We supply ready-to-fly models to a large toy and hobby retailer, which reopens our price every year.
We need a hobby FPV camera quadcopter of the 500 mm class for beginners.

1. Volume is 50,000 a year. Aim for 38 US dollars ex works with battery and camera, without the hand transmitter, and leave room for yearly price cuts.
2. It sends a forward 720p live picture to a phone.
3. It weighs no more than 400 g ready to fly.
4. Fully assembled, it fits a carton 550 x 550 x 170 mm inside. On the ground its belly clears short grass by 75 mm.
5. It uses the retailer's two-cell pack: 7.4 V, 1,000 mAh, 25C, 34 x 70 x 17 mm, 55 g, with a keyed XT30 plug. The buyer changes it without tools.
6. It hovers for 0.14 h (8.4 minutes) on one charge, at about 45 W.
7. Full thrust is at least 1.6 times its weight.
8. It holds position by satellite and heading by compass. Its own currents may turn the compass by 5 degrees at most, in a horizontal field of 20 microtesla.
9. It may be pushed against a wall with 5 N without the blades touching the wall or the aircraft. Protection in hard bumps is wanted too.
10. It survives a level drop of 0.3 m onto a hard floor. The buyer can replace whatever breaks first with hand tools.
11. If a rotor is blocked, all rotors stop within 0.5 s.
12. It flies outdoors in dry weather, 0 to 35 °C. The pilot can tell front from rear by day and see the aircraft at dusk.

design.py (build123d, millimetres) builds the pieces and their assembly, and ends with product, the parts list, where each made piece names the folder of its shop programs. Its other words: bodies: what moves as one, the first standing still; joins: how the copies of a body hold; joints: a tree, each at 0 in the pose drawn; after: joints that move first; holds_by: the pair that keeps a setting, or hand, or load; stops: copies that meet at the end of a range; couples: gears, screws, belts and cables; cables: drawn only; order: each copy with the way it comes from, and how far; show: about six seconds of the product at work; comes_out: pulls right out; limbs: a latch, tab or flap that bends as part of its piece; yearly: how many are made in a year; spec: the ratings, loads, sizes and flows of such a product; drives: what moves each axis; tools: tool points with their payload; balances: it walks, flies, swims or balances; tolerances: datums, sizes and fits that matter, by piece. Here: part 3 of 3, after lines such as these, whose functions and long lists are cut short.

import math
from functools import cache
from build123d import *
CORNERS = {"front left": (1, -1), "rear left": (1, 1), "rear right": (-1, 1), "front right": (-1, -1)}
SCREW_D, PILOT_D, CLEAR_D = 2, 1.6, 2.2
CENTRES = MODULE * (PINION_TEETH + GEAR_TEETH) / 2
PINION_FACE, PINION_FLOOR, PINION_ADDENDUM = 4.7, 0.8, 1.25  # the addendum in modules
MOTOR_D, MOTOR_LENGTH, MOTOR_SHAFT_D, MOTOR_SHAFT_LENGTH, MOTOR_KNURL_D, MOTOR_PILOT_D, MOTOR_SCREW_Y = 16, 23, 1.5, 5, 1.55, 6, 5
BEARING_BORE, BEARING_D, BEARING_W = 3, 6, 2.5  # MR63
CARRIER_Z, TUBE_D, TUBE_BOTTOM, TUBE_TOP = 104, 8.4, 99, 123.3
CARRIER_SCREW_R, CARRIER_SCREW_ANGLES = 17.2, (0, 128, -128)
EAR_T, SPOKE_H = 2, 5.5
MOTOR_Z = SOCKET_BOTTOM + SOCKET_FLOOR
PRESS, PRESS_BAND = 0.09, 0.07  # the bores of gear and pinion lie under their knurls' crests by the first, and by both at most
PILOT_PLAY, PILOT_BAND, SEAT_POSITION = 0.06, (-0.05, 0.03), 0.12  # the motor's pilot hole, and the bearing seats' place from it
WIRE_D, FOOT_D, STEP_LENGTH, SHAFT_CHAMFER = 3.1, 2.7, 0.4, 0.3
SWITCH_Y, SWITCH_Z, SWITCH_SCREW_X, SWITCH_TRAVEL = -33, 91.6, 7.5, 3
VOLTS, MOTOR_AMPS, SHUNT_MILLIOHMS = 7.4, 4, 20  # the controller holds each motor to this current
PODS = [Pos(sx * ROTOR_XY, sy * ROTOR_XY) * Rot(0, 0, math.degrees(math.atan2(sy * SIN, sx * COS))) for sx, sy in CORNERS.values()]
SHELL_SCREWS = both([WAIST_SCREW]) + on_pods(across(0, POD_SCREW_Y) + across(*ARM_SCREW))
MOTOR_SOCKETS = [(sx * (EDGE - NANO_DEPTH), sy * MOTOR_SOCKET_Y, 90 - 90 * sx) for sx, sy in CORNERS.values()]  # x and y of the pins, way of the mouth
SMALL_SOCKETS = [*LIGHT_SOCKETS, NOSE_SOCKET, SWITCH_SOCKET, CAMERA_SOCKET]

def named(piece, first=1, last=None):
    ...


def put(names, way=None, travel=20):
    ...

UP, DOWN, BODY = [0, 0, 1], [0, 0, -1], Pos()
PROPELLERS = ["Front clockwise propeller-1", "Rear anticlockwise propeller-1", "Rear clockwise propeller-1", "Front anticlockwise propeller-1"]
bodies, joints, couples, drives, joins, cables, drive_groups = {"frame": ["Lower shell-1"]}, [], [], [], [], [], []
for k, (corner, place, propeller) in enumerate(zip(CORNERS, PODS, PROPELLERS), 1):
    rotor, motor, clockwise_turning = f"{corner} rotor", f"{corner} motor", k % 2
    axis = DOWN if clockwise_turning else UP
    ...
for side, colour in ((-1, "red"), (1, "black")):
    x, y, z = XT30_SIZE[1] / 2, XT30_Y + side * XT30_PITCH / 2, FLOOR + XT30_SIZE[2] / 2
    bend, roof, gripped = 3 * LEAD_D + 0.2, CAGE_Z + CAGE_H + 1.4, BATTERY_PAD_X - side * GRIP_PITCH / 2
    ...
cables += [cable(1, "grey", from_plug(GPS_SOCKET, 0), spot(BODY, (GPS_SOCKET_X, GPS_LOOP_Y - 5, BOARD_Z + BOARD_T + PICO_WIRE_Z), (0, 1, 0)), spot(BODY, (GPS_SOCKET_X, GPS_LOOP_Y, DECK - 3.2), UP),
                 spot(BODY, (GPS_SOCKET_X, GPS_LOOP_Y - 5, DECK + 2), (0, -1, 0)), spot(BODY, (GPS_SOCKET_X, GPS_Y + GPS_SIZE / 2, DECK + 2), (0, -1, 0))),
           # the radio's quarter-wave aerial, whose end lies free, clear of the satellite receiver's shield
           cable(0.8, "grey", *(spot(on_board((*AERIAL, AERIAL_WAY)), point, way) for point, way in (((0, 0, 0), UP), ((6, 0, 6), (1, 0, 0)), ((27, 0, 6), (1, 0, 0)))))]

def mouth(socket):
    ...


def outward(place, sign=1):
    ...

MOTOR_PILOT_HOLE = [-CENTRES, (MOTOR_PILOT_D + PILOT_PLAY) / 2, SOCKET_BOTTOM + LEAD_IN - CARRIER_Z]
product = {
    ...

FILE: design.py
    # the bores that grip the knurls, and the seats that set the gears' centre distance
    "tolerances": {
        "Main gear": {"features": [{"at": [0, 0, 0], "d": FOOT_D - PRESS, "size": [-PRESS_BAND, 0]}]},
        "Pinion": {"features": [{"at": [0, 0, PINION_FACE / 2], "d": MOTOR_KNURL_D - PRESS, "size": [-PRESS_BAND, 0]}]},
        "Carrier": {"datums": [[-CENTRES - MOTOR_SCREW_Y, 0, MOTOR_Z - CARRIER_Z], MOTOR_PILOT_HOLE, [CARRIER_SCREW_R, CLEAR_D / 2, EAR_T / 2]],
                    "features": [{"at": MOTOR_PILOT_HOLE, "size": list(PILOT_BAND)},
                                 {"at": [0, 0, TUBE_BOTTOM + BEARING_W / 2 - CARRIER_Z], "position": SEAT_POSITION}]}},
    # VBAT, 7.4 V from the battery, whose protection board cuts off a short; 6 A in hover, 16.5 A in bursts: keyed XT30 pair and 20 AWG leads to J1 of the flight board.
    #   Each motor, 1.9 A in hover and 3.4 A at full throttle: its own transistor Q1 to Q4 with a freewheel diode, socket J2 to J5 (pin 1 drain, pin 2 VBAT on all four), and a 24 AWG pair through its arm.
    #   Stalled it would draw 10.5 A, so each transistor stands on a 20 mohm shunt, which the controller reads in every pulse: it cuts the duty back to hold 4 A,
    #   and stops all four motors if one stays at that limit for 0.3 s with under three quarters duty, as only a blocked rotor does, cold or hot.
    # VSW, 7.4 V, 0.45 A: VBAT through the resettable fuse F1 and the slide switch on J11, which is drawn off. Switching off drops all four gates, and so stops the drives.
    #   Arm lights, 25 mA each, on J6 to J9, and nose light, 12 mA, on J10: through Q5, 30 AWG pairs. Camera, 0.2 A: J12.
    # +3V3, 0.12 A, from the regulator on VSW: controller, inertial sensor, barometer, radio with its wire aerial, and the satellite receiver's flat cable on J13.
    "cables": cables,
    "order": [
        *drive_groups,
        {"group": "electronics", "steps": [put(["Flight board-1"]), put([*named("Motor socket", 1, 4), *named("Small socket", 1, 7), "Receiver socket-1"], UP, 10)]},
        {"group": "cage", "steps": [put(["Battery cage-1"]), put(["Battery pad-1"], [0, 1, 0], 80)]},
        {"group": "nose light", "steps": [put(["Nose board-1"]), put(["Camera pad-1"], DOWN)]},
        {"group": "top", "steps": [put(["Upper shell-1"]), {"put": ["Headlight lens-1"], "path": [[0, 3, 0], [0, 0, -20]]}]},
        {"group": "power connector", "steps": [put(["Power socket-1"]), put(["Power plug-1"], [-1, 0, 0], 10)]},
        put(["Lower shell-1"]),
        {"put": ["Camera window-1"], "path": [[0, 2.5, 0], [0, 0, 20]]},
        put(named("Arm lens", 1, 4), UP), put(named("Light board", 1, 4), UP), put(named("Light screw", 1, 8), UP),
        put(["Switch case-1", "Switch knob-1"], UP, 30), put(named("Switch screw", 1, 2), UP, 30), put(["Camera-1"], UP, 30),
        put(["@nose light"], UP), put(named("Nose board screw", 1, 2), UP),
        put(["@cage"], UP, 30), put(named("Cage screw", 1, 4), UP, 30),
        put(["Battery-1"], [0, 1, 0], 90), put(["@power connector"], [0, 1, 0], 20),  # the buyer puts these in last, through the open door
        put(["@electronics"], UP), put(named("Board screw", 1, 4), UP),
        *(put([f"@drive {k}"], UP, 30) for k in range(1, 5)), put(named("Carrier screw", 1, 12), UP, 30),
        *(put([f"Motor plug-{k}"], mouth(socket), 10) for k, socket in enumerate(MOTOR_SOCKETS, 1)),
        *(put([f"Small plug-{k}"], mouth(socket), 6) for k, socket in enumerate(SMALL_SOCKETS, 1)),
        put(["Battery door-1"], UP, 30),
        # no lead is fast to the top; the receiver is plugged in afterwards, through the deck's rear window
        put(["@top"], UP, 40), put(named("Shell screw", 1, len(SHELL_SCREWS)), DOWN, 30),
        put(["Satellite receiver-1"], UP), {"put": ["Receiver plug-1"], "path": [[0, 6, 0], [0, 0, 15]]}, put(["Canopy-1"], UP), put(named("Canopy screw", 1, 4), DOWN, 40),
        put(named("Pod cap", 1, 4), UP, 30), put(named("Cap screw", 1, 8), UP),
        put(named("Gear cover", 1, 4), DOWN), put(named("Cover screw", 1, 4), DOWN),
        put(named("Leg", 1, 4), DOWN, 10), put(named("Leg screw", 1, 8), DOWN, 30),
        *(put([f"Guard-{k}"], outward(place), 20) for k, place in enumerate(PODS, 1)), put(named("Guard screw", 1, 8), DOWN),
        put(PROPELLERS, UP, 25), put(named("Propeller nut", 1, 4), UP), put(named("Spinner", 1, 4), UP)],
    "show": [{"move": {"power switch": SWITCH_TRAVEL}, "seconds": 0.3},
             {"light": True, "seconds": 0.5},
             {"move": {f"{corner} rotor": 360 for corner in CORNERS}, "seconds": 1.5},
             {"move": {f"{corner} rotor": 3600 for corner in CORNERS}, "seconds": 3.7, "steady": True}],
    "spec": {"size": [500, 500, None], "grams": 400, "volts": VOLTS, "watts": 45, "run_hours": 0.14},
}
